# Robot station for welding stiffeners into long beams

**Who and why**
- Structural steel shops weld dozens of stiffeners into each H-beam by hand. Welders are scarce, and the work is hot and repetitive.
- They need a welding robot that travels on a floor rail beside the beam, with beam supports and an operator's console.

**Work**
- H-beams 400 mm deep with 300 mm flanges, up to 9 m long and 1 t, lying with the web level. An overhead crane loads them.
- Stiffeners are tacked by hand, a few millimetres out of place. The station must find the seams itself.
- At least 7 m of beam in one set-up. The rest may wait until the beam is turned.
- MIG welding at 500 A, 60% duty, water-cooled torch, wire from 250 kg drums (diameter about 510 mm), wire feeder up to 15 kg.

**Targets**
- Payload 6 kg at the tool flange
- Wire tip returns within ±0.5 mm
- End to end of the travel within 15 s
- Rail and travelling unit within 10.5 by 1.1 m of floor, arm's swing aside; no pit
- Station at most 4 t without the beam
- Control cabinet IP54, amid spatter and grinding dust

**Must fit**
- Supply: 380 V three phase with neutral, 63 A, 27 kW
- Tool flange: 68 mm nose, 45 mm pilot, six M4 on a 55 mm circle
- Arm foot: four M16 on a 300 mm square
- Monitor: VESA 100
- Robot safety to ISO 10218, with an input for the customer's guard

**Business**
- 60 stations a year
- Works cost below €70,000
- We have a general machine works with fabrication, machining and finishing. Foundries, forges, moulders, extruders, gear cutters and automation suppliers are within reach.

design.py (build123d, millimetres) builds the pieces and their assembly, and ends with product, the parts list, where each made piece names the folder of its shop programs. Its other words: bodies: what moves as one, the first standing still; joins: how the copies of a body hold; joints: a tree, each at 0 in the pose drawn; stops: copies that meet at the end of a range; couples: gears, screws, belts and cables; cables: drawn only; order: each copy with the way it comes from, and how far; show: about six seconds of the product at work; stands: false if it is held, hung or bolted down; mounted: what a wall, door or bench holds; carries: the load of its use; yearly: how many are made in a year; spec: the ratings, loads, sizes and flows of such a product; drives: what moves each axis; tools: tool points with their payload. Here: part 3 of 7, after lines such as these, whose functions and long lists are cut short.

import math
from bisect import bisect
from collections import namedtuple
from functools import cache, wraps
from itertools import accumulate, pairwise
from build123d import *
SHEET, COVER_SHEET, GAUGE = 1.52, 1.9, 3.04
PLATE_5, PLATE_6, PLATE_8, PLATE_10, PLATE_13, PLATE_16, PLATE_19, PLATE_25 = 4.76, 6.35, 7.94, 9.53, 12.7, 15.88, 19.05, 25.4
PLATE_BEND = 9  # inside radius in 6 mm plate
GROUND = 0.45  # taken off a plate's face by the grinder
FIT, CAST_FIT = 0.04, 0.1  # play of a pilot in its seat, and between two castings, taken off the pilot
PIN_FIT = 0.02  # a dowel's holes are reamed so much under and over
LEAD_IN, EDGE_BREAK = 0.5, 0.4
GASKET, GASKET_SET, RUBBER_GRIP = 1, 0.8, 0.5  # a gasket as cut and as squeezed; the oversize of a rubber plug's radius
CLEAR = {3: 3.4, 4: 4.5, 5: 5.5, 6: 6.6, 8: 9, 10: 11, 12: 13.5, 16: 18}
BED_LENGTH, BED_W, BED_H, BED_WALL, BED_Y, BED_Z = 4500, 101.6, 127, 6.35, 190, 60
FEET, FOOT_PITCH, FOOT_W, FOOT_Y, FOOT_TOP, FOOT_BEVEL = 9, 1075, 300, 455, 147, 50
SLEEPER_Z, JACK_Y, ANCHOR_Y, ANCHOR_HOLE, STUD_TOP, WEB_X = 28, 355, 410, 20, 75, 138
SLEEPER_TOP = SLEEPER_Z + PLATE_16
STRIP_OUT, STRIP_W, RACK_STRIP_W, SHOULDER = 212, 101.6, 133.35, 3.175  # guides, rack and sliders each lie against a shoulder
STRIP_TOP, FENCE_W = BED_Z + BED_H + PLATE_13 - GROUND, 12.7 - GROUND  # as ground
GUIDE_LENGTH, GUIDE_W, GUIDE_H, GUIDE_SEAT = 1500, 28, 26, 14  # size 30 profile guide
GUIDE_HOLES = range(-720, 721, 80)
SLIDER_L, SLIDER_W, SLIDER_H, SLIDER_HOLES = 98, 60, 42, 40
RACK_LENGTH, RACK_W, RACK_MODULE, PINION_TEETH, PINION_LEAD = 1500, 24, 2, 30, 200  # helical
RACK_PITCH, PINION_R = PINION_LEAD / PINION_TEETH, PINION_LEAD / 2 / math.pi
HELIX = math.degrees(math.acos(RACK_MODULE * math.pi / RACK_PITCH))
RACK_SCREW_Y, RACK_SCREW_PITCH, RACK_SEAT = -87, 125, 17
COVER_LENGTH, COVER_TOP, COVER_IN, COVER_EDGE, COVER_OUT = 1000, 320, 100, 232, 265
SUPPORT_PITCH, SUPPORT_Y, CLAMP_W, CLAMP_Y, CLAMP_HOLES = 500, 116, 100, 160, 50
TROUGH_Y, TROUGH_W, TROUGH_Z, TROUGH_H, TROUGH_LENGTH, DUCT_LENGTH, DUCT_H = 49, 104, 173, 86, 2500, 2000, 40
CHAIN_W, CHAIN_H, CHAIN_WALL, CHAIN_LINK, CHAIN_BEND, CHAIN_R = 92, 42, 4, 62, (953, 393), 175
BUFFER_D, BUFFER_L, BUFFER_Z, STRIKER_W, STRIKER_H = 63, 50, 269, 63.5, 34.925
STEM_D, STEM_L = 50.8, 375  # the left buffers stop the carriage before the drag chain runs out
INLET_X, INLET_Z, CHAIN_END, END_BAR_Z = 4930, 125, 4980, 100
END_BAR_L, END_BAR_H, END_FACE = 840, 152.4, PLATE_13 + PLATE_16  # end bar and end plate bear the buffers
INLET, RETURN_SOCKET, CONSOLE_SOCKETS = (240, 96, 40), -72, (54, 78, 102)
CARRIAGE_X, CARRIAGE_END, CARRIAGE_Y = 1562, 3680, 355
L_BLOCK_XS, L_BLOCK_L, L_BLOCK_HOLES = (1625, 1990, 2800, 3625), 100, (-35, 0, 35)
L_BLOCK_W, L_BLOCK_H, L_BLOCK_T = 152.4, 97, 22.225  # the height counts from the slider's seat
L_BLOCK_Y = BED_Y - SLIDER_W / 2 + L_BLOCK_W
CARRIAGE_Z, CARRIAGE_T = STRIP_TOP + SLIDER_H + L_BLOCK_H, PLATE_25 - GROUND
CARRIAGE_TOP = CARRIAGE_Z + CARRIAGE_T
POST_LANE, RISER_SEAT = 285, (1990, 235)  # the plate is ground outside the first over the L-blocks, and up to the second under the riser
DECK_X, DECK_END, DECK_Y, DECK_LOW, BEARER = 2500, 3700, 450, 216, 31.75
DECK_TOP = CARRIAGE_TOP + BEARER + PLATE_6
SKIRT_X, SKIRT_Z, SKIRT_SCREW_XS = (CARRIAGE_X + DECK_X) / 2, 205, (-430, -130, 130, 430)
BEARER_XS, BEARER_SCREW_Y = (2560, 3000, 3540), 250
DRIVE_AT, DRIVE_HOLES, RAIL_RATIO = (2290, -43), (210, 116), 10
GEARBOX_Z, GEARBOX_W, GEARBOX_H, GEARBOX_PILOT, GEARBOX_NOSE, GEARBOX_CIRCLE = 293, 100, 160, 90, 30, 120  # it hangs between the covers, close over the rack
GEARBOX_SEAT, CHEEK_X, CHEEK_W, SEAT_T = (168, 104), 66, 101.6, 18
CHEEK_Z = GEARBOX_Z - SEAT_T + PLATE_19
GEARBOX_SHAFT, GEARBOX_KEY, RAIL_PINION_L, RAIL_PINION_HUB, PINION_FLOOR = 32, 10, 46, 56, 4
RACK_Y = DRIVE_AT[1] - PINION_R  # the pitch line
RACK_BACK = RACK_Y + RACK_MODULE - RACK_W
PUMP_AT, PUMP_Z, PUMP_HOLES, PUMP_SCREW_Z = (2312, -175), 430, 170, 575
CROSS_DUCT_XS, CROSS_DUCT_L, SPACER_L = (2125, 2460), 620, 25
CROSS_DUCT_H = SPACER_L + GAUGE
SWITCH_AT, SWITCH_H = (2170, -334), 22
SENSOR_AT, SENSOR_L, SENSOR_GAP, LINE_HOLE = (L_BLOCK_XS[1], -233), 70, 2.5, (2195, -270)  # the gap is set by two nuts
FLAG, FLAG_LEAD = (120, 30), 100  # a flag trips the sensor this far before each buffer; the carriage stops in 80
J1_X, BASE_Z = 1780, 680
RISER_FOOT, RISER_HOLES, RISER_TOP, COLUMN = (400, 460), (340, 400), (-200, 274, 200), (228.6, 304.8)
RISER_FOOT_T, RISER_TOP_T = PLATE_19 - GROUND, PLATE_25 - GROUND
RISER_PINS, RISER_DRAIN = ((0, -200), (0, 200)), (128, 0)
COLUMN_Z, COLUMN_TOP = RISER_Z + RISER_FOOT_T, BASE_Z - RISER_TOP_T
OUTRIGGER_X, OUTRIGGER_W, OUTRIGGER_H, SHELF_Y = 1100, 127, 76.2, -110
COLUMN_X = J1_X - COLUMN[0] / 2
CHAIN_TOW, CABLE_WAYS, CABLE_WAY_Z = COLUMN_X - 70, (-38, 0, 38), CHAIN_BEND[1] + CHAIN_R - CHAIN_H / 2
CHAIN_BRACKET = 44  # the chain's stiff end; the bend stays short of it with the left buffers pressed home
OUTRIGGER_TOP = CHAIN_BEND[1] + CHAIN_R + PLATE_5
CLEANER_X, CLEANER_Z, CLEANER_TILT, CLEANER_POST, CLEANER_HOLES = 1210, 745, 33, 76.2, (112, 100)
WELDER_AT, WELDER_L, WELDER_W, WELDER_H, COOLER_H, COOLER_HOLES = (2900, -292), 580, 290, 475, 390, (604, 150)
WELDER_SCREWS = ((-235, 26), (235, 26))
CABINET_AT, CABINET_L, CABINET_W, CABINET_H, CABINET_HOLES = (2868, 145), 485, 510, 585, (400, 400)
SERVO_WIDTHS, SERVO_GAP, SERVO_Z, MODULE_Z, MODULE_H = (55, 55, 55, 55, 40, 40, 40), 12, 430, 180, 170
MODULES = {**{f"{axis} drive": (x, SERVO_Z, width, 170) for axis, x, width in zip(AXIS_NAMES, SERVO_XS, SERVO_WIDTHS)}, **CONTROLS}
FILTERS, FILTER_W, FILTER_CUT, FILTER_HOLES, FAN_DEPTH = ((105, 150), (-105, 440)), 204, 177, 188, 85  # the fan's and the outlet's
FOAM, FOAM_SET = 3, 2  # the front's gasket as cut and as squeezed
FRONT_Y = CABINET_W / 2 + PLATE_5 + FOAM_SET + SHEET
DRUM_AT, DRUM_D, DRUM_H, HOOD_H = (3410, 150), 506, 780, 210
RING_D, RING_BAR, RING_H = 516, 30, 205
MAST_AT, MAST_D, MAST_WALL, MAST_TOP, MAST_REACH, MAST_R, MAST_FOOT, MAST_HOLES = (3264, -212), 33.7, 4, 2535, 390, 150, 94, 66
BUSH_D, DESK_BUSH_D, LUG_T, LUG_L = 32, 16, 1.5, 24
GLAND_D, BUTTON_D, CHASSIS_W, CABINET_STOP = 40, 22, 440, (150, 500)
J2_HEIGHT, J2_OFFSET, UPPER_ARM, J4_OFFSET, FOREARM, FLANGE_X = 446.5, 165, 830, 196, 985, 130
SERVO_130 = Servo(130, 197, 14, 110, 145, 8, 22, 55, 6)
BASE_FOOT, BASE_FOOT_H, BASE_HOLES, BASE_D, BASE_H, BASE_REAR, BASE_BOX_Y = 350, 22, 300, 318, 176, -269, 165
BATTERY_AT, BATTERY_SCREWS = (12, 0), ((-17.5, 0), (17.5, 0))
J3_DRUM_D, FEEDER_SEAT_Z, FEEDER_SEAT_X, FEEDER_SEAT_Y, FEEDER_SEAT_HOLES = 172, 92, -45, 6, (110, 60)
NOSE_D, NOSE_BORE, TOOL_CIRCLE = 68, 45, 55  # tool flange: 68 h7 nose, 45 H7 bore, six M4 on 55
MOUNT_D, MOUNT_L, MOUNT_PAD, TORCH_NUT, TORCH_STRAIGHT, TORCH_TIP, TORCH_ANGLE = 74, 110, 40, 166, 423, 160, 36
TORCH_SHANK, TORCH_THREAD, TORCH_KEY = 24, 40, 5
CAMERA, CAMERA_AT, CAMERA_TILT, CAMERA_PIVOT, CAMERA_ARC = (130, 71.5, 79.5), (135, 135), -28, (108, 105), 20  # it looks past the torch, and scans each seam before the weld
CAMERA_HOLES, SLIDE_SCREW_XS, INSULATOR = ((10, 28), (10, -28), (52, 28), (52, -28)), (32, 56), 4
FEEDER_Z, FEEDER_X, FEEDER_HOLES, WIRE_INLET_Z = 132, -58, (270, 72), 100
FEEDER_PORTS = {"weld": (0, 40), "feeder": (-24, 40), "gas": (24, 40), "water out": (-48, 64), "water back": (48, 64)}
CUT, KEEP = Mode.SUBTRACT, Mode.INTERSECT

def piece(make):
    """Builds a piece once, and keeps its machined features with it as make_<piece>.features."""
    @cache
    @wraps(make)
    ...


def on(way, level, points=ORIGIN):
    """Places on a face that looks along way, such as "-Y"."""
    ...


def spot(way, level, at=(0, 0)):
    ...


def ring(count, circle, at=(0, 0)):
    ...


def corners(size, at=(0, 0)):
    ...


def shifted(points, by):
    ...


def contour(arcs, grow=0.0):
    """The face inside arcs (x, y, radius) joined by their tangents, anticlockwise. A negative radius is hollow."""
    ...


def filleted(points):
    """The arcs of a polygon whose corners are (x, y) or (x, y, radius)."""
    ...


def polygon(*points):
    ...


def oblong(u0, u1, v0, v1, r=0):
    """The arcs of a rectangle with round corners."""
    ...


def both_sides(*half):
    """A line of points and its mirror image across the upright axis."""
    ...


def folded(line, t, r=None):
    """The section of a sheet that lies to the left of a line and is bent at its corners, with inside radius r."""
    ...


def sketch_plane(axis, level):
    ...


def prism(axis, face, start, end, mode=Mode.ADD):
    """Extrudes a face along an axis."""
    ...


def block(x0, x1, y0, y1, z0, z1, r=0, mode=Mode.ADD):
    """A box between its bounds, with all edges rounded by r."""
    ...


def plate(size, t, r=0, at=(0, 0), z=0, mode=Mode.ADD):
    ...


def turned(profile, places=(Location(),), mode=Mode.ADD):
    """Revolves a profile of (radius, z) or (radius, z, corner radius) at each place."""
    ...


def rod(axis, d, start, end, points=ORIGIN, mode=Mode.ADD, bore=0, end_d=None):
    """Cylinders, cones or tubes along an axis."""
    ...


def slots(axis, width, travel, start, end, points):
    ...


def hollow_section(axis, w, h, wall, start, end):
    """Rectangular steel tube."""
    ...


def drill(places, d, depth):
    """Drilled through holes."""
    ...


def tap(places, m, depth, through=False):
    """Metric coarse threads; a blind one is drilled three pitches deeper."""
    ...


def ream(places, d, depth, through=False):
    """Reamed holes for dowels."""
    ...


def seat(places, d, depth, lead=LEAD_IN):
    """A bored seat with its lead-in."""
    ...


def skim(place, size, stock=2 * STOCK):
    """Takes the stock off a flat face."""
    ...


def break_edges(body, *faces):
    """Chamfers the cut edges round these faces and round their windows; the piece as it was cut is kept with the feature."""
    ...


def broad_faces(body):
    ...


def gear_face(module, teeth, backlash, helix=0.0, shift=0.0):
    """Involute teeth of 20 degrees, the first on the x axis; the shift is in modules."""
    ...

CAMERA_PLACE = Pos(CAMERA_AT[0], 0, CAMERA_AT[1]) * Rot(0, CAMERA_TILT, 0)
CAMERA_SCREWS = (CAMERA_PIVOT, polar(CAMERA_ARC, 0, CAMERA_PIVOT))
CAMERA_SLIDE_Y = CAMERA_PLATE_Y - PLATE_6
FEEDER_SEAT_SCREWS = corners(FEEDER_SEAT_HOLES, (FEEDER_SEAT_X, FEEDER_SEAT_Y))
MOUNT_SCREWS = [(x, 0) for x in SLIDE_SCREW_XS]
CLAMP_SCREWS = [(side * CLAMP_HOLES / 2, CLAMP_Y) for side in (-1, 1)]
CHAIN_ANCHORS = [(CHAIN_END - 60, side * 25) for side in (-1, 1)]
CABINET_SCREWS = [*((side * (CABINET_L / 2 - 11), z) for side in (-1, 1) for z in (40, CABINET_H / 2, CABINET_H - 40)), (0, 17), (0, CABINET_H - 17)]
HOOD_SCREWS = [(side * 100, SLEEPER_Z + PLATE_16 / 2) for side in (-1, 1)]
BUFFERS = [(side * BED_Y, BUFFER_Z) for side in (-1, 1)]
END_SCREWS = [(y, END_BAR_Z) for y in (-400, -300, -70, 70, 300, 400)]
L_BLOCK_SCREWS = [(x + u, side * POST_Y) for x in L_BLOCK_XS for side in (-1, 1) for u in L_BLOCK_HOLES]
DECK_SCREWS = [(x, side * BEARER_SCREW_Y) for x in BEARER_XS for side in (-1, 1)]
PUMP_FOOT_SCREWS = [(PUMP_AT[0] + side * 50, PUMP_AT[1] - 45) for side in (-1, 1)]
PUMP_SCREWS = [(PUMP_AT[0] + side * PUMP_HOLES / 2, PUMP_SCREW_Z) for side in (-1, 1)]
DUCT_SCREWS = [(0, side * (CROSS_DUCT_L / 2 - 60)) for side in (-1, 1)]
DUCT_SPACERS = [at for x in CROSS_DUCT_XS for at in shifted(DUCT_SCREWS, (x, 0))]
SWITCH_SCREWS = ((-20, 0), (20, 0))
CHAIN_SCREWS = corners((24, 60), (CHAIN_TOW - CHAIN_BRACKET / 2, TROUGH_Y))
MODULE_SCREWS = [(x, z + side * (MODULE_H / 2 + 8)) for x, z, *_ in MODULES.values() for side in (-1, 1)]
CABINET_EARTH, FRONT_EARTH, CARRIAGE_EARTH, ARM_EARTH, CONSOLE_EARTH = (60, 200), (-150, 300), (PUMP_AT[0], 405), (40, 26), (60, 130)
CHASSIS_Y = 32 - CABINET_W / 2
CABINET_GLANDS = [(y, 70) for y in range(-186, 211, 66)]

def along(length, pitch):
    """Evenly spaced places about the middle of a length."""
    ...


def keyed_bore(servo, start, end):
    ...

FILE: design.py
@piece
def make_battery_pack():
    """Keeps the encoders' turn counts"""
    with BuildPart() as pack:
        plate((44, 30), 5, 8)
        block(-13, 13, -14, 14, 1, 56, r=3)
        rod("Z", CLEAR[3], 0, 5, BATTERY_SCREWS, CUT)
    return pack.part


# ======== Welding tool: x runs from the flange to the wire tip

@piece
def make_collision_mount():
    r, bore, nose = MOUNT_D / 2, TORCH_SHANK / 2, TORCH_THREAD / 2
    with BuildPart() as mount:
        turned([(bore, -3), ((NOSE_BORE - FIT) / 2, -3), ((NOSE_BORE - FIT) / 2, 0), (r - 3, 0), (r - 3, 10), (r, 14), (r, 78, 4), (nose, 88), (nose, MOUNT_L), (bore, MOUNT_L)], on("+X", 0))
        block(MOUNT_L - 22, MOUNT_L, -TORCH_KEY / 2, TORCH_KEY / 2, 0, bore + 3, mode=CUT)  # the neck's keyway
        block(20, 68, -14, 14, 30, MOUNT_PAD)
        rod("X", CLEAR[4], 0, 8, ring(6, TOOL_CIRCLE), CUT)
        rod("X", 8, 8, MOUNT_L, ring(6, TOOL_CIRCLE), CUT)
        tap(on("+Z", MOUNT_PAD, MOUNT_SCREWS), 5, 7, through=True)
    return mount.part


@piece
def make_torch():
    knee, shank = Vector(TORCH_STRAIGHT, 0, 0), (TORCH_SHANK - FIT) / 2
    way = Vector(1, 0, 0).rotate(Axis.Y, TORCH_ANGLE)
    with BuildPart() as torch:
        with BuildLine() as neck:
            FilletPolyline((TORCH_NUT, 0, 0), knee, knee + way * (TORCH_TIP - 85), radius=90)
        with BuildSketch(Plane.YZ.offset(TORCH_NUT)):
            Circle(11.5)
        sweep(path=neck.line)
        turned([(0, MOUNT_L - 30), (shank, MOUNT_L - 30), (shank, MOUNT_L), (18, MOUNT_L), (18, MOUNT_L + 6), (15, MOUNT_L + 6), (15, TORCH_NUT), (0, TORCH_NUT)], on("+X", 0))
        block(MOUNT_L - 20, MOUNT_L, (FIT / 2 - TORCH_KEY) / 2, (TORCH_KEY - FIT / 2) / 2, 0, shank + 2.5)  # the key that clocks it
        turned([(0, -85), (13.5, -85), (13.5, -35), (9.5, -10), (7.5, -10), (7.5, -30), (4, -30), (2.5, -8), (0.6, -8), (0.6, 0), (0, 0)],
               [Plane(knee + way * TORCH_TIP, (0, 1, 0), way).location])  # gas nozzle, contact tip and wire
    return torch.part


@piece
def make_torch_nut():
    """The union nut that draws the neck's collar onto the mount."""
    with BuildPart() as nut:
        turned([(TORCH_THREAD / 2, -14), (26, -14), (26, 36, 3), (16, TORCH_NUT - MOUNT_L - 2), (15.1, TORCH_NUT - MOUNT_L - 2), (15.1, 6), (TORCH_THREAD / 2, 6)], on("+X", MOUNT_L))
    return nut.part


@piece
def make_camera_arm():
    x0, x1 = SLIDE_SCREW_XS
    with BuildPart() as arm:
        prism("X", folded([(CAMERA_SLIDE_Y - PLATE_5, CAMERA_PIVOT[1] + 20), (CAMERA_SLIDE_Y - PLATE_5, MOUNT_PAD), (16, MOUNT_PAD)], PLATE_5, 6), x0 - 20, x1 + 20)
        rod("Z", CLEAR[5], MOUNT_PAD, MOUNT_PAD + PLATE_5, MOUNT_SCREWS, CUT)
        slots("Y", CLEAR[5], (x1 - x0 + 16, 0), CAMERA_SLIDE_Y - PLATE_5, CAMERA_SLIDE_Y, [((x0 + x1) / 2, CAMERA_PIVOT[1])])
    return arm.part


@piece
def make_camera_slide():
    x, z = CAMERA_PIVOT
    with BuildPart() as slide:
        prism("Z", contour([(x + 4, z, 29), (x - 32, z + 30, -15), (24, z + 10, 5), (24, z - 10, 5), (x - 32, z - 30, -15)]), 0, PLATE_6)
        with BuildSketch():
            with BuildLine(mode=Mode.PRIVATE) as swing:
                CenterArc(CAMERA_PIVOT, CAMERA_ARC, -35, 70)
            SlotArc(swing.line.edge(), 6.4)
        extrude(amount=PLATE_6, mode=CUT)
        drill(on("+Z", PLATE_6, [CAMERA_PIVOT]), CLEAR[5], PLATE_6)
        tap(on("+Z", PLATE_6, [(u, z) for u in SLIDE_SCREW_XS]), 5, PLATE_6, through=True)
    return slide.part


def camera_holes():
    return [((CAMERA_PLACE * Pos(x, 0, z)).position.X, (CAMERA_PLACE * Pos(x, 0, z)).position.Z) for x, z in CAMERA_HOLES]


@piece
def make_camera_plate():
    holes = camera_holes()
    with BuildPart() as bracket:
        prism("Z", contour([(*CAMERA_PIVOT, 20), *((*holes[k], 10) for k in (3, 2, 0))]), 0, PLATE_6)
        drill(on("+Z", PLATE_6, holes), CLEAR[4], PLATE_6)
        tap(on("+Z", PLATE_6, CAMERA_SCREWS), 5, PLATE_6, through=True)
    return bracket.part


@piece
def make_camera_insulator():
    with BuildPart() as pad:
        plate((64, 76), INSULATOR, at=(31, 0))
        drill(on("+Z", INSULATOR, CAMERA_HOLES), CLEAR[4], INSULATOR)
    return pad.part


@piece
def make_camera():
    x, y, z = (size / 2 for size in CAMERA)
    with BuildPart() as camera:
        prism("Y", contour(oblong(-x, x, -z, z, 6)), -y, y)
        with BuildSketch(sketch_plane("Y", y)):  # cooling ribs in chevrons
            for side in (-1, 1):
                for tip in range(2, 54, 12):
                    add(polygon(*((side * (tip + u), v) for u, v in ((0, 0), (z, -z), (z + 5, -z), (5, 0), (z + 5, z), (z, z)))))
            Rectangle(2 * x - 22, 2 * z - 8, mode=KEEP)
            Rectangle(44, 16, mode=CUT)
        extrude(amount=2, mode=CUT)
        rod("Y", 6, y - 1.5, y, corners((2 * x - 12, 2 * z - 12)), CUT, bore=5)  # the lid's screws
        rod("X", 22, x - 2, x, [(0, -20), (0, 20)], CUT)  # lens and laser windows
        rod("X", 14, -x - 18, -x, [(12, -20), (-12, -20)])
        tap(on("-Y", -y, CAMERA_HOLES), 4, 9)
    return camera.part


@piece
def make_feeder_bracket():
    rear, front, top = FEEDER_X - FEEDER_HOLES[0] / 2 - 12, FEEDER_X + FEEDER_HOLES[0] / 2 + 12, FEEDER_Z - PLATE_5
    with BuildPart() as bracket:
        legs = (FEEDER_SEAT_X - 82, FEEDER_SEAT_X + 82)
        prism("Y", folded([(rear, top), (legs[0], top), (legs[0], FEEDER_SEAT_Z), (legs[1], FEEDER_SEAT_Z), (legs[1], top), (front, top)], PLATE_5), -48, 48)
        rod("Z", CLEAR[8], FEEDER_SEAT_Z, FEEDER_SEAT_Z + PLATE_5, FEEDER_SEAT_SCREWS, CUT)
        rod("Z", CLEAR[6], top, FEEDER_Z, corners(FEEDER_HOLES, (FEEDER_X, 0)), CUT)
    return bracket.part


@piece
def make_wire_feeder():
    """Four-roll feeder on its insulating foot; the wire leaves it on the J4 axis."""
    line = [(0, J4_OFFSET - FEEDER_Z)]
    with BuildPart() as feeder:
        plate((FEEDER_HOLES[0] + 24, 96), 8, 6)
        prism("X", polygon(*both_sides((62, 8, 5), (72, 22, 5), (72, 112, 12), (44, 152, 12))), -118, 96)
        block(-84, 52, 60, 80, 34, 96, r=5)  # lid with its window
        block(-100, 78, -20, 20, 140, 157, r=3)
        turned([(0, 90), (24, 90), (24, 108), (17, 110), (17, 130), (0, 130)], on("+X", 0, line))  # Euro torch socket
        turned([(0, 110), (22, 110), (22, 150, 4), (9, 156), (8, 215), (0, 215)], on("-X", 0, [(0, WIRE_INLET_Z)]))  # wire inlet
        rod("X", 18, -128, -110, FEEDER_PORTS.values())
        rod("Z", CLEAR[6], 0, 8, corners(FEEDER_HOLES), CUT)
    return feeder.part


# ======== Ground rail

@piece
def make_bed_tube():
    with BuildPart() as tube:
        hollow_section("X", BED_W, BED_H, BED_WALL, -BED_LENGTH / 2, BED_LENGTH / 2)
    return tube.part


def seat_strip(width, rack):
    """Its outer edge is y = 0. Seats and fences are cut in one run along the welded bed: on the slideway grinder, as no mill takes it"""
    half, guide, left = BED_LENGTH / 2, BED_Y - STRIP_OUT, PLATE_13 - GROUND
    with BuildPart() as strip:
        block(-half, half, -width, 0, -left, GROUND)
        block(-half, half, guide - GUIDE_W / 2, 0, 0, GROUND, mode=CUT)
        tap(on("+Z", 0, [(x + u, guide) for x in along(BED_LENGTH, GUIDE_LENGTH) for u in GUIDE_HOLES]), 8, PLATE_13, through=True)
        if rack:
            block(-half, half, -width, -RACK_BACK - STRIP_OUT, 0, GROUND, mode=CUT)
            tap(on("+Z", 0, [(x, -RACK_SCREW_Y - STRIP_OUT) for x in along(BED_LENGTH, RACK_SCREW_PITCH)]), 6, PLATE_13, through=True)
    return strip.part


@piece
def make_fence():
    """Welded on a strip; the guides or racks are pushed against its ground flank, y = 0"""
    with BuildPart() as fence:
        block(-BED_LENGTH / 2, BED_LENGTH / 2, -FENCE_W, 0, 0, SHOULDER)
    return fence.part


@piece
def make_guide_strip():
    return seat_strip(STRIP_W, rack=False)


@piece
def make_rack_strip():
    return seat_strip(RACK_STRIP_W, rack=True)

@piece
def make_sleeper():
    with BuildPart() as sleeper:
        plate((FOOT_W, 2 * FOOT_Y), PLATE_16)
        plate((FOOT_W - 100, 560), PLATE_16, 30, mode=CUT)
        tap(on("+Z", PLATE_16, [(0, -JACK_Y), (0, JACK_Y)]), 16, PLATE_16, through=True)
        drill(on("+Z", PLATE_16, [(0, -ANCHOR_Y), (0, ANCHOR_Y)]), ANCHOR_HOLE, PLATE_16)
        for way, y in (("-Y", -FOOT_Y), ("+Y", FOOT_Y)):
            tap(on(way, y, shifted(HOOD_SCREWS, (0, -SLEEPER_Z))), 6, 12)
        break_edges(sleeper, *broad_faces(sleeper))
    return sleeper.part


@piece
def make_foot_web():
    """Cradles both bed tubes, and carries the chain trough on its saddle."""
    low, out, inside = SLEEPER_TOP, BED_Y + BED_W / 2 + 0.3, BED_Y - BED_W / 2 - 0.3
    half = [(FOOT_Y, low), (FOOT_Y, FOOT_TOP - FOOT_BEVEL, 6), (FOOT_Y - FOOT_BEVEL, FOOT_TOP, 6), (out, FOOT_TOP), (out, BED_Z, 10), (inside, BED_Z, 10), (inside, FOOT_TOP)]
    saddle = [(TROUGH_Y + 58, FOOT_TOP, 8), (TROUGH_Y + 58, TROUGH_Z), (TROUGH_Y - 45, TROUGH_Z), (TROUGH_Y - 45, FOOT_TOP, 8)]
    outline = both_sides(*half)
    with BuildPart() as web:
        prism("X", polygon(*outline[:len(half)], *saddle, *outline[len(half):]), -PLATE_8 / 2, PLATE_8 / 2)
    return web.part


@piece
def make_foot_hood():
    """Comes off for levelling and anchoring."""
    line = [(BED_Y + BED_W / 2, FOOT_TOP), (FOOT_Y - FOOT_BEVEL, FOOT_TOP), (FOOT_Y, FOOT_TOP - FOOT_BEVEL), (FOOT_Y, SLEEPER_Z - 10)]
    with BuildPart() as hood:
        prism("X", folded(line, GAUGE, 4), -FOOT_W / 2, FOOT_W / 2)
        rod("Y", 7.5, FOOT_Y, FOOT_Y + GAUGE, HOOD_SCREWS, CUT)
    return hood.part


@piece
def make_levelling_foot():
    """Turned by a key and locked from above"""
    with BuildPart() as foot:
        turned([(0, 0), (40, 0), (40, 6), (14, 14), (8, 14), (8, STUD_TOP), (0, STUD_TOP)])
        with BuildSketch(Plane.XY.offset(STUD_TOP)):
            RegularPolygon(4, 6, major_radius=False)
        extrude(amount=-10, mode=CUT)
    return foot.part


@piece
def make_floor_anchor():
    """Its hole is drilled through the piece that it holds; the 125 that are bonded in the floor are left off"""
    with BuildPart() as stud:
        rod("Z", 16, 0, STUD_TOP)
    return stud.part


@piece
def make_end_bar():
    """Welded across the bed's end and tapped for the end plate"""
    with BuildPart() as bar:
        block(0, PLATE_13, -END_BAR_L / 2, END_BAR_L / 2, END_BAR_Z - END_BAR_H / 2, END_BAR_Z + END_BAR_H / 2)
        tap(on("+X", PLATE_13, END_SCREWS), 12, PLATE_13, through=True)
    return bar.part


def end_plate(notch):
    outline = both_sides((478, 8, 6), (478, 125, 20), (410, 190, 20), (COVER_OUT + 45, 205, 25), (COVER_OUT, COVER_TOP, 15), *notch)
    with BuildPart() as end:
        prism("X", polygon(*outline), PLATE_13, END_FACE)
        drill(on("+X", END_FACE, END_SCREWS), CLEAR[12], PLATE_16)
        if not notch:
            tap(on("+X", END_FACE, BUFFERS), 10, PLATE_16, through=True)
        break_edges(end, *broad_faces(end))
    return end.part


@piece
def make_right_end_plate():
    return end_plate([])


@piece
def make_left_end_plate():
    return end_plate([(COVER_IN, COVER_TOP, 6), (COVER_IN, STRIP_TOP, 10)])


@piece
def make_buffer():
    with BuildPart() as buffer:
        turned([(0, -12), (5, -12), (5, 0), (BUFFER_D / 2, 0), (BUFFER_D / 2, BUFFER_L + PLATE_13, 5), (0, BUFFER_L + PLATE_13)])
    return buffer.part


@piece
def make_buffer_stem():
    with BuildPart() as stem:
        rod("Z", STEM_D, 0, STEM_L)
        tap(on("+Z", STEM_L), 10, 16)
    return stem.part


def guide_section(play=0.0):
    half = GUIDE_W / 2 + play
    return polygon(*both_sides((half, 0), (half, 8 + play), (half - 4, 12 + play), (half - 4, 16 - play), (half, 20 - play), (half, GUIDE_H + play)))


@piece
def make_guide():
    holes = [(x, 0) for x in GUIDE_HOLES]
    with BuildPart() as guide:
        prism("X", guide_section(), -GUIDE_LENGTH / 2, GUIDE_LENGTH / 2)
        rod("Z", CLEAR[8], 0, GUIDE_SEAT, holes, CUT)
        rod("Z", 14, GUIDE_SEAT, GUIDE_H, holes, CUT)
    return guide.part


@piece
def make_slider():
    with BuildPart() as slider:
        block(-SLIDER_L / 2, SLIDER_L / 2, -SLIDER_W / 2, SLIDER_W / 2, 6, SLIDER_H)
        prism("X", guide_section(0.04), -SLIDER_L / 2, SLIDER_L / 2, CUT)
        tap(on("+Z", SLIDER_H, corners(SLIDER_HOLES)), 8, 13)
    return slider.part


@piece
def make_rack():
    """Teeth face +y from the pitch line y = 0; the ends are cut along a tooth gap."""
    lean = math.tan(math.radians(20)) / math.cos(math.radians(HELIX))
    tip, root, slant = RACK_MODULE, -1.25 * RACK_MODULE, RACK_W * math.tan(math.radians(HELIX))
    tooth = both_sides((-RACK_PITCH / 4 + root * lean, root), (-RACK_PITCH / 4 + tip * lean, tip))
    teeth = [(u + (k + 0.5) * RACK_PITCH, v) for k in range(round(RACK_LENGTH / RACK_PITCH)) for u, v in tooth]
    outline = shifted([(0, tip - RACK_W), (0, root), *teeth, (RACK_LENGTH, root), (RACK_LENGTH, tip - RACK_W)], (-(RACK_LENGTH + slant) / 2, 0))
    holes = [(x, RACK_SCREW_Y - RACK_Y) for x in along(RACK_LENGTH, RACK_SCREW_PITCH)]
    with BuildPart() as rack:
        add(Solid.extrude(polygon(*outline), (slant, 0, RACK_W)))
        turned([(0, 0), (CLEAR[6] / 2, 0), (CLEAR[6] / 2, RACK_SEAT), (5.5, RACK_SEAT), (5.5, RACK_W), (0, RACK_W)], on("+Z", 0, holes), CUT)
    return rack.part


@piece
def make_rail_pinion():
    twist = math.degrees(RACK_W * math.tan(math.radians(HELIX)) / PINION_R)
    with BuildPart() as pinion:
        add(Solid.extrude_linear_with_rotation(gear_face(RACK_MODULE, PINION_TEETH, 0.15, HELIX).rotate(Axis.Z, -twist / 2), (0, 0, 0), (0, 0, RACK_W), twist))
        rod("Z", RAIL_PINION_HUB, RACK_W, RAIL_PINION_L)
        rod("Z", GEARBOX_SHAFT, PINION_FLOOR, RAIL_PINION_L, mode=CUT)
        rod("Z", GEARBOX_SHAFT, RAIL_PINION_L - LEAD_IN, RAIL_PINION_L, mode=CUT, end_d=GEARBOX_SHAFT + 2 * LEAD_IN)
        block(0, GEARBOX_SHAFT / 2 + 3.3, -GEARBOX_KEY / 2, GEARBOX_KEY / 2, PINION_FLOOR, RAIL_PINION_L, mode=CUT)  # DIN 6885 keyway
        rod("Z", CLEAR[12], 0, PINION_FLOOR, mode=CUT)
    return pinion.part


@piece
def make_cover_support():
    top = COVER_TOP - COVER_SHEET
    with BuildPart() as support:
        prism("X", folded([(CLAMP_Y + 12, top), (SUPPORT_Y, top), (SUPPORT_Y, STRIP_TOP + GROUND)], PLATE_6, PLATE_BEND), -CLAMP_W / 2 + 5, CLAMP_W / 2 - 5)
        tap(on("+Z", top, CLAMP_SCREWS), 6, PLATE_6, through=True)
    return support.part


@piece
def make_rail_cover():
    line = [(COVER_OUT, COVER_TOP - 55), (COVER_OUT, COVER_TOP - 24), (COVER_EDGE, COVER_TOP), (COVER_IN, COVER_TOP), (COVER_IN, COVER_TOP - 55)]
    xs = [side * x for side in (-1, 1) for x in (CLAMP_HOLES / 2, SUPPORT_PITCH - CLAMP_HOLES / 2)]
    with BuildPart() as guard:
        prism("X", folded(line, COVER_SHEET), 1 - COVER_LENGTH / 2, COVER_LENGTH / 2 - 1)
        rod("Z", 7.5, COVER_TOP - COVER_SHEET, COVER_TOP, [(x, CLAMP_Y) for x in xs], CUT)
    return guard.part


@piece
def make_cover_clamp():
    with BuildPart() as clamp:
        plate(CLAMP_W, GAUGE, 3, (0, CLAMP_Y), COVER_TOP)
        rod("Z", CLEAR[6], COVER_TOP, COVER_TOP + GAUGE, CLAMP_SCREWS, CUT)
    return clamp.part


@piece
def make_chain_trough():
    """Twice as high as the chain: on long strokes the upper run glides on the lower one between its walls."""
    with BuildPart() as trough:
        prism("X", folded(both_sides((-TROUGH_W / 2, TROUGH_H), (-TROUGH_W / 2, 0)), GAUGE), 1, TROUGH_LENGTH - 1)
        rod("Z", CLEAR[6], 0, GAUGE, shifted(CHAIN_ANCHORS, (-TROUGH_LENGTH, 0)), CUT)
    return trough.part


@piece
def make_duct_cover():
    """Covers the fixed cables beyond the chain's end; its flange is welded to the saddles."""
    half = TROUGH_W / 2 - 12
    with BuildPart() as duct:
        prism("X", folded([(-half, 0), (-half, DUCT_H), (half, DUCT_H), (half, 0), (half + 20, 0)], GAUGE), 1, DUCT_LENGTH - 1)
    return duct.part


def chain_links(x0, x1, z):
    """The gaps between the cross bars of a straight run."""
    count = int((x1 - x0) / CHAIN_LINK)
    with Locations(((x0 + x1) / 2, 0, z)):
        with GridLocations(CHAIN_LINK, 0, count, 1):
            Box(CHAIN_LINK / 2 - 8, CHAIN_W - 16, 10, mode=CUT)


@piece
def make_chain_run():
    low = TROUGH_Z + GAUGE
    with BuildPart() as chain:
        block(20, CHAIN_END, -CHAIN_W / 2, CHAIN_W / 2, low, low + CHAIN_H - 1)
        block(20, CHAIN_END, 6 - CHAIN_W / 2, CHAIN_W / 2 - 6, low + CHAIN_WALL, low + CHAIN_H - 1 - CHAIN_WALL, mode=CUT)
        chain_links(20, CHAIN_END - 200, low + CHAIN_H - 1)
        block(CARRIAGE_X + 150, CARRIAGE_X + 550, 6 - CHAIN_W / 2, CHAIN_W / 2 - 6, low + 10, low + CHAIN_H, mode=CUT)  # the cables rise into the bend
        turned([(0, 0), (CLEAR[6] / 2, 0), (CLEAR[6] / 2, CHAIN_WALL), (6, CHAIN_WALL), (6, CHAIN_H), (0, CHAIN_H)], on("+Z", low, CHAIN_ANCHORS), CUT)
    return chain.part


@piece
def make_chain_bend():
    x, z = CHAIN_BEND
    with BuildPart() as chain:
        for inset, wall, mode in ((0, 0, Mode.ADD), (CHAIN_WALL, 6, CUT)):
            outer, inner = CHAIN_R - inset, CHAIN_R - CHAIN_H + inset
            band = [(x, z, outer), (CARRIAGE_X + 100, z - outer, 0), (CARRIAGE_X + 100, z - inner, 0), (x, z, -inner), (CHAIN_TOW, z + inner, 0), (CHAIN_TOW, z + outer, 0)]
            prism("Y", contour(band), wall - CHAIN_W / 2, CHAIN_W / 2 - wall, mode)
        with Locations(Plane.XZ * Pos(x, z)):
            with PolarLocations(CHAIN_R, 8, 101, 180):
                Box(10, 10, CHAIN_W - 16, mode=CUT)
        block(CHAIN_TOW - CHAIN_BRACKET, CHAIN_TOW, 6 - CHAIN_W / 2, CHAIN_W / 2 - 6, z, CABLE_WAY_Z, mode=CUT)  # the end bracket is open below
        drill(on("+Z", z + CHAIN_R, shifted(CHAIN_SCREWS, (0, -TROUGH_Y))), CLEAR[6], CHAIN_WALL)
    return chain.part


@piece
def make_service_inlet():
    """A box welded to the bed, whose sockets go in after painting; its leads leave by one end toward the drag chain. One piece"""
    face = INLET[2]
    with BuildPart() as inlet:
        plate(INLET[:2], face, 8)
        turned([(26, face), (35, face), (35, face + 20, 3), (26, face + 20)])  # mains
        rod("Z", 34, face, face + 40, [(RETURN_SOCKET, 0)], end_d=26)  # the work return, insulated from the box, with its plug
        rod("Z", 18, face, face + 25, [*((x, 20) for x in CONSOLE_SOCKETS), (CONSOLE_SOCKETS[1], -24)])  # the last is the guard's
        rod("Z", 14, face, face + 15, [(x, -24) for x in CONSOLE_SOCKETS[::2]], bore=7)  # gas and air
    return inlet.part


# ======== Carriage

@piece
def make_l_block():
    """Reaches from a slider round the cover's lip up to the carriage plate. Its milled seat is z = 0"""
    slider, leg = L_BLOCK_Y - BED_Y, L_BLOCK_T - SHOULDER
    with BuildPart() as bracket:
        prism("X", polygon((0, -SHOULDER), (L_BLOCK_W, -SHOULDER), (L_BLOCK_W, leg), (L_BLOCK_T, leg), (L_BLOCK_T, L_BLOCK_H + 1), (0, L_BLOCK_H + 1)), -L_BLOCK_L / 2, L_BLOCK_L / 2)
        skim(spot("-Z", 0, (0, slider + 5)), (L_BLOCK_L + 30, SLIDER_W + 10), SHOULDER)
        drill(on("-Z", 0, corners(SLIDER_HOLES, (0, slider))), CLEAR[8], leg)
        drill(on("-Z", -SHOULDER, [(0, L_BLOCK_Y + SENSOR_AT[1])]), 12.5, L_BLOCK_T)
        skim(spot("+Z", L_BLOCK_H, (0, L_BLOCK_T / 2)), (L_BLOCK_L + 10, L_BLOCK_T + 10), 2)
        tap(on("+Z", L_BLOCK_H, [(x, L_BLOCK_T / 2) for x in L_BLOCK_HOLES]), 10, 19)
    return bracket.part


@piece
def make_striker():
    """Fills out the face that meets a buffer"""
    with BuildPart() as striker:
        plate((L_BLOCK_L, STRIKER_W), STRIKER_H)
        drill(on("+Z", STRIKER_H, corners(SLIDER_HOLES)), CLEAR[8], STRIKER_H)
    return striker.part


def carriage_blank():
    with BuildPart() as blank:
        prism("Z", contour(oblong(CARRIAGE_X, CARRIAGE_END, -CARRIAGE_Y, CARRIAGE_Y, 10)), -PLATE_25, 0)
        for x0, x1 in pairwise(BEARER_XS):  # windows under the deck
            prism("Z", contour(oblong(x0 + 50, x1 - 50, -220, 220, 40)), -PLATE_25, 0, CUT)
        plate((GEARBOX_SEAT[0] + 8, GEARBOX_SEAT[1] + 14), PLATE_25, 6, DRIVE_AT, -PLATE_25, CUT)
        rod("Z", BUSH_D, -PLATE_25, 0, [LINE_HOLE], CUT)
    return blank.part


@piece
def make_carriage_plate():
    with BuildPart() as table:
        add(carriage_blank())
        block(CARRIAGE_X, RISER_SEAT[0], -RISER_SEAT[1], RISER_SEAT[1], -GROUND, 0, mode=CUT)
        for side in (-1, 1):
            block(CARRIAGE_X, CARRIAGE_END, side * POST_LANE, side * CARRIAGE_Y, -PLATE_25, -CARRIAGE_T, mode=CUT)
        drill(on("+Z", 0, L_BLOCK_SCREWS), CLEAR[10], CARRIAGE_T)
        ream(on("+Z", -GROUND, shifted(RISER_PINS, (J1_X, 0))), 10 - PIN_FIT, 12)
        for m, points in ((16, corners(RISER_HOLES, (J1_X, 0))), (10, corners(DRIVE_HOLES, DRIVE_AT)), (8, DECK_SCREWS),
                          (6, [*PUMP_FOOT_SCREWS, *DUCT_SPACERS]), (5, shifted(SWITCH_SCREWS, SWITCH_AT))):
            tap(on("+Z", 0, points), m, PLATE_25, through=True)
        for way, y in (("-Y", -CARRIAGE_Y), ("+Y", CARRIAGE_Y)):
            tap(on(way, y, [(SKIRT_X + x, -CARRIAGE_T / 2) for x in SKIRT_SCREW_XS]), 6, 12)
    return table.part


@piece
def make_skirt():
    half = (DECK_X - CARRIAGE_X) / 2 - 1
    with BuildPart() as skirt:
        prism("Y", contour(oblong(-half, half, SKIRT_Z, CARRIAGE_TOP, 3)), CARRIAGE_Y, CARRIAGE_Y + GAUGE)
        rod("Y", CLEAR[6], CARRIAGE_Y, CARRIAGE_Y + GAUGE, [(x, CARRIAGE_TOP - CARRIAGE_T / 2) for x in SKIRT_SCREW_XS], CUT)
    return skirt.part


def deck_blank():
    with BuildPart() as blank:
        prism("X", folded(both_sides((DECK_Y, DECK_LOW), (DECK_Y, DECK_TOP)), PLATE_6, PLATE_BEND), DECK_X, DECK_END)
        rod("Z", CLEAR[8], DECK_TOP - PLATE_6, DECK_TOP, DECK_SCREWS, CUT)
    return blank.part


@piece
def make_deck():
    with BuildPart() as deck:
        add(deck_blank())
        tap(on("+Z", DECK_TOP, [*corners(COOLER_HOLES, WELDER_AT), *corners(CABINET_HOLES, CABINET_AT), *corners(MAST_HOLES, MAST_AT)]), 6, PLATE_6, through=True)
        ends, hems = deck.faces().filter_by(Axis.X), deck.faces().group_by(Axis.Z)[0]
        chamfer([edge for edge in (ends + hems).edges() if edge.length > PLATE_6 + 1], EDGE_BREAK)
    return deck.part


@piece
def make_deck_apron():
    y, top = DECK_Y - PLATE_6, DECK_TOP - PLATE_6
    with BuildPart() as apron:
        prism("X", polygon(*both_sides((CARRIAGE_Y + 5, CARRIAGE_TOP + 2, 4), (CARRIAGE_Y + 5, DECK_LOW), (y, DECK_LOW), (y, top, PLATE_BEND + 1))), 0, PLATE_5)
    return apron.part


@piece
def make_deck_kerb():
    """Guards the cooler's foot along the deck's edge."""
    with BuildPart() as kerb:
        prism("Y", contour(oblong(DECK_X + 45, DECK_X + 655, DECK_TOP - 24, DECK_TOP + 65, 6)), -DECK_Y - PLATE_5, -DECK_Y)
    return kerb.part


@piece
def make_deck_bearer():
    with BuildPart() as bearer:
        block(-BEARER / 2, BEARER / 2, 20 - DECK_Y, DECK_Y - 20, 0, BEARER)
        drill(on("+Z", BEARER, [(0, -BEARER_SCREW_Y), (0, BEARER_SCREW_Y)]), CLEAR[8], BEARER)
    return bearer.part


@piece
def make_drive_plate():
    """Slides across the rail in its slots to set the pinion's backlash."""
    with BuildPart() as slide:
        plate((DRIVE_HOLES[0] + 44, DRIVE_HOLES[1] + 50), PLATE_13, 10, z=-PLATE_13)
        slots("Z", 11.5, (0, 6), -PLATE_13, 0, corners(DRIVE_HOLES))
        plate(GEARBOX_W + 6, PLATE_13, 6, z=-PLATE_13, mode=CUT)
    return slide.part


@piece
def make_drive_cheek():
    """Two of them hang the gearbox's seat from the drive plate"""
    with BuildPart() as cheek:
        plate((PLATE_25, CHEEK_W), CARRIAGE_TOP - CHEEK_Z)
    return cheek.part


@piece
def make_gearbox_seat():
    """Faced and bored after welding"""
    with BuildPart() as floor:
        plate(GEARBOX_SEAT, PLATE_19, 6, z=-SEAT_T)
        skim(spot("+Z", 0), (GEARBOX_W + 2, GEARBOX_SEAT[1] + 24), PLATE_19 - SEAT_T)
        seat(on("+Z", 0), GEARBOX_PILOT, SEAT_T + 0.5)
        drill(on("+Z", 0, ring(4, GEARBOX_CIRCLE)), CLEAR[8], SEAT_T)
    return floor.part


@piece
def make_gearbox_case():
    """Its pilot holds the output's two tapered roller bearings."""
    r = (GEARBOX_PILOT - FIT) / 2
    with BuildPart() as case:
        plate(GEARBOX_W, GEARBOX_H - 26, 10)
        plate(SERVO_130.frame, 26, 12, z=GEARBOX_H - 26)
        turned([(0, -GEARBOX_NOSE), (r - 1, -GEARBOX_NOSE), (r, 1 - GEARBOX_NOSE), (r, 0), (0, 0)])
        turned([(0, -GEARBOX_NOSE), (22.6, -GEARBOX_NOSE), (22.6, 30), (40, 30), (40, 60.2), (22.1, 60.2), (22.1, GEARBOX_H - 7), (55, GEARBOX_H - 7), (55, GEARBOX_H),
                (0, GEARBOX_H)], mode=CUT)
        tap(on("-Z", 0, ring(4, GEARBOX_CIRCLE)), 8, 16)
        tap(on("+Z", GEARBOX_H, ring(4, SERVO_130.circle)), 8, 18)
    return case.part


@piece
def make_gearbox_output():
    end, r, shoulder = STRIP_TOP + PINION_FLOOR - GEARBOX_Z, GEARBOX_SHAFT / 2 - FIT / 4, -GEARBOX_NOSE - 1
    with BuildPart() as shaft:
        turned([(0, end), (r - LEAD_IN, end), (r, end + LEAD_IN), (r, shoulder), (22.5, shoulder), (22.5, 30.1), (39, 30.1), (39, 60), (0, 60)])
        block(0, r + 3, FIT - GEARBOX_KEY / 2, GEARBOX_KEY / 2 - FIT, end + 2, end + 38)
        tap(on("-Z", end), 12, 28)
    return shaft.part


@piece
def make_gearbox_input():
    with BuildPart() as sun:
        rod("Z", 44, 60.3, GEARBOX_H - 8)
        keyed_bore(SERVO_130, GEARBOX_H - SERVO_130.reach, GEARBOX_H)
    return sun.part


@piece
def make_pump_stand():
    x, y = PUMP_AT
    with BuildPart() as stand:
        prism("X", folded([(y - 70, CARRIAGE_TOP), (y + PLATE_6, CARRIAGE_TOP), (y + PLATE_6, PUMP_SCREW_Z + 20)], PLATE_6, PLATE_BEND), x - 100, x + 100)
        rod("Z", CLEAR[6], CARRIAGE_TOP, CARRIAGE_TOP + PLATE_6, PUMP_FOOT_SCREWS, CUT)
        tap(on("-Y", y, PUMP_SCREWS), 6, PLATE_6, through=True)
        drill(on("-Y", y, [CARRIAGE_EARTH]), 6.5, PLATE_6)
    return stand.part


@piece
def make_oil_pump():
    with BuildPart() as pump:
        block(-76, 76, -112, -4, PUMP_Z, PUMP_Z + 132, r=8)  # reservoir
        block(-72, 72, -116, 0, PUMP_Z + 126, PUMP_Z + 160, r=3)
        block(-95, 95, -6, 0, PUMP_SCREW_Z - 12, PUMP_SCREW_Z + 12)
        block(-68, 28, -100, -20, PUMP_Z + 150, PUMP_Z + 300, r=6)  # motor and timer
        rod("Z", 34, PUMP_Z + 150, PUMP_Z + 186, [(50, -36)])  # filler
        rod("Y", 42, -108, -84, [(48, PUMP_Z + 178)])  # gauge
        block(-56, 16, -102, -97, PUMP_Z + 220, PUMP_Z + 280, mode=CUT)
        rod("Y", CLEAR[6], -6, 0, shifted(PUMP_SCREWS, (-PUMP_AT[0], 0)), CUT)
    return pump.part


@piece
def make_cross_duct():
    with BuildPart() as duct:
        prism("Y", folded(both_sides((32, 0), (32, CROSS_DUCT_H)), GAUGE), -CROSS_DUCT_L / 2, CROSS_DUCT_L / 2)
        rod("Z", CLEAR[6], 0, CROSS_DUCT_H, DUCT_SCREWS, CUT)
    return duct.part


@piece
def make_travel_flag():
    with BuildPart() as flag:
        plate(FLAG, PLATE_13, 3)
    return flag.part


@piece
def make_travel_sensor():
    with BuildPart() as sensor:
        rod("Z", 12, 0, SENSOR_L)
    return sensor.part


@piece
def make_sensor_box():
    with BuildPart() as box:
        block(-45, 45, -18, 18, 0, SWITCH_H, r=3)
        rod("Z", CLEAR[5], 0, SWITCH_H, SWITCH_SCREWS, CUT)
    return box.part


# ======== Riser, outrigger and torch cleaner

@piece
def make_riser_foot():
    with BuildPart() as foot:
        plate(RISER_FOOT, RISER_FOOT_T, 20)
        rod("Z", 120, 0, RISER_FOOT_T, mode=CUT)
        drill(on("+Z", RISER_FOOT_T, corners(RISER_HOLES)), CLEAR[16], RISER_FOOT_T)
        ream(on("+Z", RISER_FOOT_T, RISER_PINS), 10 + PIN_FIT, RISER_FOOT_T, through=True)
    return foot.part


@piece
def make_riser_column():
    with BuildPart() as column:
        hollow_section("Z", *COLUMN, PLATE_10, 0, COLUMN_TOP - COLUMN_Z)
        ways = [(u, CABLE_WAY_Z - COLUMN_Z) for u in CABLE_WAYS]
        seat([*on("-X", -COLUMN[0] / 2, shifted(ways, (TROUGH_Y, 0))), *on("+Y", COLUMN[1] / 2, ways)], BUSH_D, PLATE_10 + 1, lead=0)
    return column.part


@piece
def make_riser_gusset():
    with BuildPart() as gusset:
        prism("Y", polygon((0, 0), (68, 0), (68, 20, 10), (36, COLUMN_TOP - COLUMN_Z), (0, COLUMN_TOP - COLUMN_Z)), -PLATE_10 / 2, PLATE_10 / 2)
    return gusset.part


@piece
def make_riser_top():
    x0, x1, y = RISER_TOP
    with BuildPart() as top:
        prism("Z", contour(oblong(x0, x1, -y, y, 14)), -RISER_TOP_T, 0)
        tap(on("+Z", 0, corners(BASE_HOLES)), 16, RISER_TOP_T, through=True)
        drill(on("+Z", 0, [RISER_DRAIN]), 12, RISER_TOP_T)
    return top.part


@piece
def make_riser_panel():
    """Perforated plate under the arm's connectors."""
    y = RISER_TOP[2] - 14
    with BuildPart() as panel:
        prism("X", contour(oblong(-y, y, COLUMN_Z + 20, BASE_Z - 8, 5)), 0, PLATE_10)
        rod("X", 11, 0, PLATE_10, [(u, z) for u in along(350, 50) for z in (500, 580)], CUT)
    return panel.part


@piece
def make_outrigger():
    """Open below, so that the drag chain can roll in and out of it."""
    with BuildPart() as beam:
        prism("X", folded(both_sides((OUTRIGGER_W / 2, -OUTRIGGER_H), (OUTRIGGER_W / 2, 0)), PLATE_5), OUTRIGGER_X, COLUMN_X)
        rod("Z", CLEAR[6], -PLATE_5, 0, shifted(CHAIN_SCREWS, (0, -TROUGH_Y)), CUT)
    return beam.part


@piece
def make_chain_shelf():
    with BuildPart() as shelf:
        prism("Z", contour(oblong(OUTRIGGER_X + 80, COLUMN_X, SHELF_Y, TROUGH_Y - CHAIN_W / 2 - 5, 6)), -PLATE_5, 0)
    return shelf.part


@piece
def make_cleaner_post():
    with BuildPart() as post:
        hollow_section("Z", CLEANER_POST, CLEANER_POST, PLATE_5, OUTRIGGER_TOP - CLEANER_Z, CLEANER_POST)
        split(bisect_by=Plane.XY.rotated((0, -CLEANER_TILT, 0)), keep=Keep.BOTTOM)
    return post.part


@piece
def make_cleaner_plate():
    with BuildPart() as top:
        plate((CLEANER_HOLES[0] + 26, CLEANER_HOLES[1] + 26), PLATE_10, 8)
        rod("Z", 12, 0, PLATE_10, mode=CUT)
        tap(on("+Z", PLATE_10, corners(CLEANER_HOLES)), 8, PLATE_10, through=True)
    return top.part


@piece
def make_torch_cleaner():
    with BuildPart() as cleaner:
        plate((CLEANER_HOLES[0] + 26, CLEANER_HOLES[1] + 26), 8, 8)
        block(-42, 42, -55, 55, 2, 345, r=4)  # air motor and valve case
        block(-150, -38, -45, 45, 262, 335, r=4)  # V-block and clamp cylinder
        rod("Z", 30, 240, 335, [(-105, 0)], CUT)
        block(-165, -70, -62, 20, 150, 250, r=5)  # reamer head
        block(-80, -38, -40, 10, 170, 270)
        block(-178, -146, -40, 30, 235, 325, r=3)  # wire cutter
        block(-20, 62, 50, 135, 70, 290, r=8)  # oil sprayer
        prism("Y", polygon((-40, 40), (-120, 20), (-165, 90), (-40, 70)), -30, 30)  # spatter tray
        rod("Z", CLEAR[8], 0, 8, corners(CLEANER_HOLES), CUT)
    return cleaner.part


# ======== Welding set, cabinet, wire drum and mast

WELDER_SIDE = filleted([(-WELDER_L / 2, 0, 12), (WELDER_L / 2, 0, 12), (WELDER_L / 2, WELDER_H, 24), (60 - WELDER_L / 2, WELDER_H, 40), (-WELDER_L / 2, 310, 60)])


@piece
def make_welder_case():
    y = WELDER_W / 2 - 4
    with BuildPart() as case:
        prism("Y", contour(WELDER_SIDE, -8), -y, y)
        block(-WELDER_L, WELDER_L, -y, y, WELDER_H - 36, WELDER_H, mode=CUT)
        with Locations((40, -y, WELDER_H / 2), (40, y, WELDER_H / 2)):
            Box(44, 4, WELDER_H, mode=CUT)  # pressed band
        with Locations(*((WELDER_L / 2 - 8, 0, z) for z in range(90, 380, 24))):
            Box(8, 170, 10, mode=CUT)  # fan grille
        rod("X", 34, -WELDER_L / 2 - 20, 10 - WELDER_L / 2, [(-60, 80), (60, 80), (0, 160)])  # weld and feeder sockets
        rod("Y", 24, -WELDER_W / 2, WELDER_W / 2, WELDER_SCREWS)
        tap([*on("-Y", -WELDER_W / 2, WELDER_SCREWS), *on("+Y", WELDER_W / 2, WELDER_SCREWS)], 6, 12)
    return case.part


@piece
def make_welder_frame():
    """The red lid with its two rails, and the bezels at both ends."""
    x, y = WELDER_L / 2, WELDER_W / 2
    with BuildPart() as frame:
        prism("Y", contour(WELDER_SIDE), -y, y)
        prism("Y", polygon((14 - x, 8), (x - 22, 8), (x - 22, WELDER_H - 36), (66 - x, WELDER_H - 36), (14 - x, 300)), -y, y, CUT)
        block(-x, x, 26 - y, y - 26, 30, WELDER_H - 50, mode=CUT)
        block(100 - x, x - 50, 34 - y, y - 34, WELDER_H - 16, WELDER_H + 20, r=7, mode=CUT)
        add(make_welder_case(), mode=CUT)
    return frame.part


@piece
def make_cooler_case():
    x, y = WELDER_L / 2, WELDER_W / 2 - 4
    with BuildPart() as case:
        plate((COOLER_HOLES[0] + 24, WELDER_W), 8, 8)
        block(8 - x, x - 8, -y, y, 8, COOLER_H - 14)
        with Locations(*((u, side * y, z) for u in (20, 120) for side in (-1, 1) for z in range(110, 300, 24))):
            Box(62, 8, 11, mode=CUT)  # louvres
        rod("X", 20, -x - 14, 10 - x, [(-40, 120), (40, 120)])  # water couplings
        block(30 - x, x - 30, 30 - y, y - 30, 0, 12, mode=CUT)
        rod("Z", CLEAR[6], 0, 8, corners(COOLER_HOLES), CUT)
    return case.part


@piece
def make_cooler_frame():
    x, y = WELDER_L / 2, WELDER_W / 2
    with BuildPart() as frame:
        block(-x, x, -y, y, 8, COOLER_H, r=5)
        block(8 - x, x - 8, 4 - y, y - 4, 8, COOLER_H - 14, mode=CUT)
        block(14 - x, x - 22, -y, y, 8, COOLER_H - 14, mode=CUT)
        block(-x, 0, 30 - y, y - 30, 40, COOLER_H - 50, mode=CUT)
        with Locations(*((x, 0, z) for z in range(60, COOLER_H - 40, 36))):
            Box(20, WELDER_W - 60, 22, mode=CUT)
        for u, z in WELDER_SCREWS:  # ears that hold the welder
            for start in (-y - 3, y):
                prism("Y", contour(oblong(u - 24, u + 24, COOLER_H - 13, COOLER_H + z + 14, 8)), start, start + 3)
        rod("Y", CLEAR[6], -y - 3, y + 3, shifted(WELDER_SCREWS, (0, COOLER_H)), CUT)
    return frame.part


@piece
def make_cabinet_shell():
    x, y = CABINET_L / 2, CABINET_W / 2
    with BuildPart() as shell:
        prism("Z", folded([(-x, y), (-x, -y), (x, -y), (x, 30 - y)], SHEET), GAUGE, CABINET_H - GAUGE)
        rod("X", GLAND_D + 0.5, -x, SHEET - x, CABINET_GLANDS, CUT)
        rod("X", CLEAR[6], -x, SHEET - x, [CABINET_EARTH], CUT)
    return shell.part


@piece
def make_cabinet_side():
    x, y = CABINET_L / 2, CABINET_W / 2
    with BuildPart() as side:
        block(x - SHEET, x, 30 - y, y, GAUGE, CABINET_H - GAUGE)
    return side.part


def filter_housing():
    """A louvred lid over a filter mat, sealed to the panel at z = 0"""
    plate(FILTER_W, 14, 6)
    plate(FILTER_CUT - 1, 20, 10, z=-20)
    with Locations((0, 0, 14)):
        with GridLocations(0, 16, 1, 10):
            Box(FILTER_CUT - 12, 9, 10, mode=CUT)
    tap(on("-Z", 0, corners(FILTER_HOLES)), 4, 10)


@piece
def make_filter_fan():
    with BuildPart() as fan:
        filter_housing()
        rod("Z", 150, -FAN_DEPTH, -20)
    return fan.part


@piece
def make_outlet_filter():
    with BuildPart() as outlet:
        filter_housing()
    return outlet.part


@piece
def make_cabinet_floor():
    with BuildPart() as floor:
        plate((CABINET_L + 8, CABINET_W + 16), GAUGE, 4)
        rod("Z", CLEAR[6], 0, GAUGE, corners(CABINET_HOLES), CUT)
        rod("Z", 20, 0, GAUGE, [(BEARER_XS[1] - CABINET_AT[0], BEARER_SCREW_Y - CABINET_AT[1])], CUT)
    return floor.part


@piece
def make_floor_cap():
    """Shuts the hole in the cabinet's floor, over the head of a deck screw"""
    with BuildPart() as lid:
        turned([(10, 0), (16, 0), (16, 2), (12, 2), (12, 10), (0, 10), (0, 8), (10, 8)])
    return lid.part


@piece
def make_cabinet_roof():
    with BuildPart() as roof:
        plate((CABINET_L + 8, CABINET_W + 16), GAUGE, 4, z=CABINET_H - GAUGE)
    return roof.part


CABINET_OPENING = oblong(23 - CABINET_L / 2, CABINET_L / 2 - 23, 28, CABINET_H - 28, 8)
FRONT_OUTLINE = oblong(-CABINET_L / 2, CABINET_L / 2, 6, CABINET_H - 6, 5)


@piece
def make_cabinet_frame():
    x, y = CABINET_L / 2 + 3, CABINET_W / 2
    with BuildPart() as frame:
        block(-x, x, y, y + PLATE_5, GAUGE, CABINET_H - GAUGE)
        prism("Y", contour(CABINET_OPENING), y, y + PLATE_5, CUT)
        tap(on("+Y", y + PLATE_5, CABINET_SCREWS), 4, PLATE_5, through=True)
    return frame.part

@piece
def make_front_gasket():
    with BuildPart() as gasket:
        prism("Y", contour(FRONT_OUTLINE), -FOAM / 2, FOAM / 2)
        prism("Y", contour(CABINET_OPENING), -FOAM / 2, FOAM / 2, CUT)
        rod("Y", CLEAR[4], -FOAM / 2, FOAM / 2, CABINET_SCREWS, CUT)
    return gasket.part


@piece
def make_cabinet_front():
    faces = (FRONT_Y - SHEET, FRONT_Y)
    with BuildPart() as front:
        prism("Y", contour(FRONT_OUTLINE), *faces)
        rod("Y", CLEAR[4], *faces, CABINET_SCREWS, CUT)
        rod("Y", CLEAR[6], *faces, [FRONT_EARTH], CUT)
        rod("Y", BUTTON_D + 0.4, *faces, [CABINET_STOP], CUT)
        for at in FILTERS:
            prism("Y", polygon(*((*corner, 10) for corner in corners(FILTER_CUT, at))), *faces, CUT)
            rod("Y", CLEAR[4], *faces, corners(FILTER_HOLES, at), CUT)
    return front.part


@piece
def make_cabinet_chassis():
    with BuildPart() as chassis:
        line = both_sides((CHASSIS_W / 2, SHEET - CABINET_W / 2), (CHASSIS_W / 2, CHASSIS_Y))
        prism("Z", folded(line, PLATE_5), 60, CABINET_H - 40)
        tap(on("+Y", CHASSIS_Y, MODULE_SCREWS), 4, PLATE_5, through=True)
    return chassis.part


def module(name):
    """A book-shaped unit in the cabinet, with its two fixing ears and its terminals"""
    *_, width, depth = MODULES[name]
    with BuildPart() as unit:
        plate((width, MODULE_H + 32), 4, 3)
        plate((width, MODULE_H), depth, 3)
        plate((width / 3, MODULE_H - 30), 12, z=depth)
        rod("Z", CLEAR[4], 0, 4, [(0, side * (MODULE_H / 2 + 8)) for side in (-1, 1)], CUT)
    return unit.part


@piece
def make_stop_button():
    with BuildPart() as button:
        turned([(0, -40), (9, -40), (9, -12), (BUTTON_D / 2, -12), (BUTTON_D / 2, 0), (15, 0), (15, 12), (20, 16), (20, 28, 6), (0, 30)])
    return button.part


@piece
def make_wire_drum():
    r = DRUM_D / 2
    with BuildPart() as drum:
        turned([(0, 12), (r - 8, 12), (r - 8, 0), (r + 2, 0), (r + 2, 18), (r, 20), (r, DRUM_H), (0, DRUM_H)])
    return drum.part


@piece
def make_drum_hood():
    r = DRUM_D / 2
    with BuildPart() as hood:
        turned([(r, -14), (r + 3, -14), (r + 3, 4), (48, HOOD_H - 14), (46, HOOD_H), (6, HOOD_H), (6, HOOD_H - 3), (43, HOOD_H - 3), (45, HOOD_H - 16), (r - 6, 6), (r - 6, 0), (r, 0)])
    return hood.part


@piece
def make_drum_ring():
    with BuildPart() as hoop:
        rod("Z", RING_D + 2 * GAUGE, 0, RING_BAR, bore=RING_D)
    return hoop.part


@piece
def make_ring_post():
    with BuildPart() as post:
        block(RING_D / 2 + GAUGE, RING_D / 2 + GAUGE + PLATE_5, -RING_BAR / 2, RING_BAR / 2, 0, RING_H)
    return post.part


@piece
def make_mast():
    top = MAST_TOP - DECK_TOP
    with BuildPart() as mast:
        with BuildLine() as line:
            FilletPolyline((0, 0, PLATE_8), (0, 0, top), (0, MAST_REACH, top), radius=MAST_R)
        with BuildSketch(Plane.XY.offset(PLATE_8)):
            Circle(MAST_D / 2)
            Circle(MAST_D / 2 - MAST_WALL, mode=CUT)
        sweep(path=line.line)
    return mast.part


@piece
def make_mast_plug():
    r = MAST_D / 2 - MAST_WALL + RUBBER_GRIP
    with BuildPart() as stopper:
        turned([(0, 0), (r - 2, 0), (r - 2, -12), (r - 1, -12), (r, -10), (r, 0), (MAST_D / 2, 0), (MAST_D / 2, 4, 2), (0, 4)])
    return stopper.part


@piece
def make_mast_foot():
    with BuildPart() as foot:
        plate(MAST_FOOT, PLATE_8, 8)
        drill(on("+Z", PLATE_8, [*corners(MAST_HOLES), (0, 0)]), CLEAR[6], PLATE_8)
    return foot.part
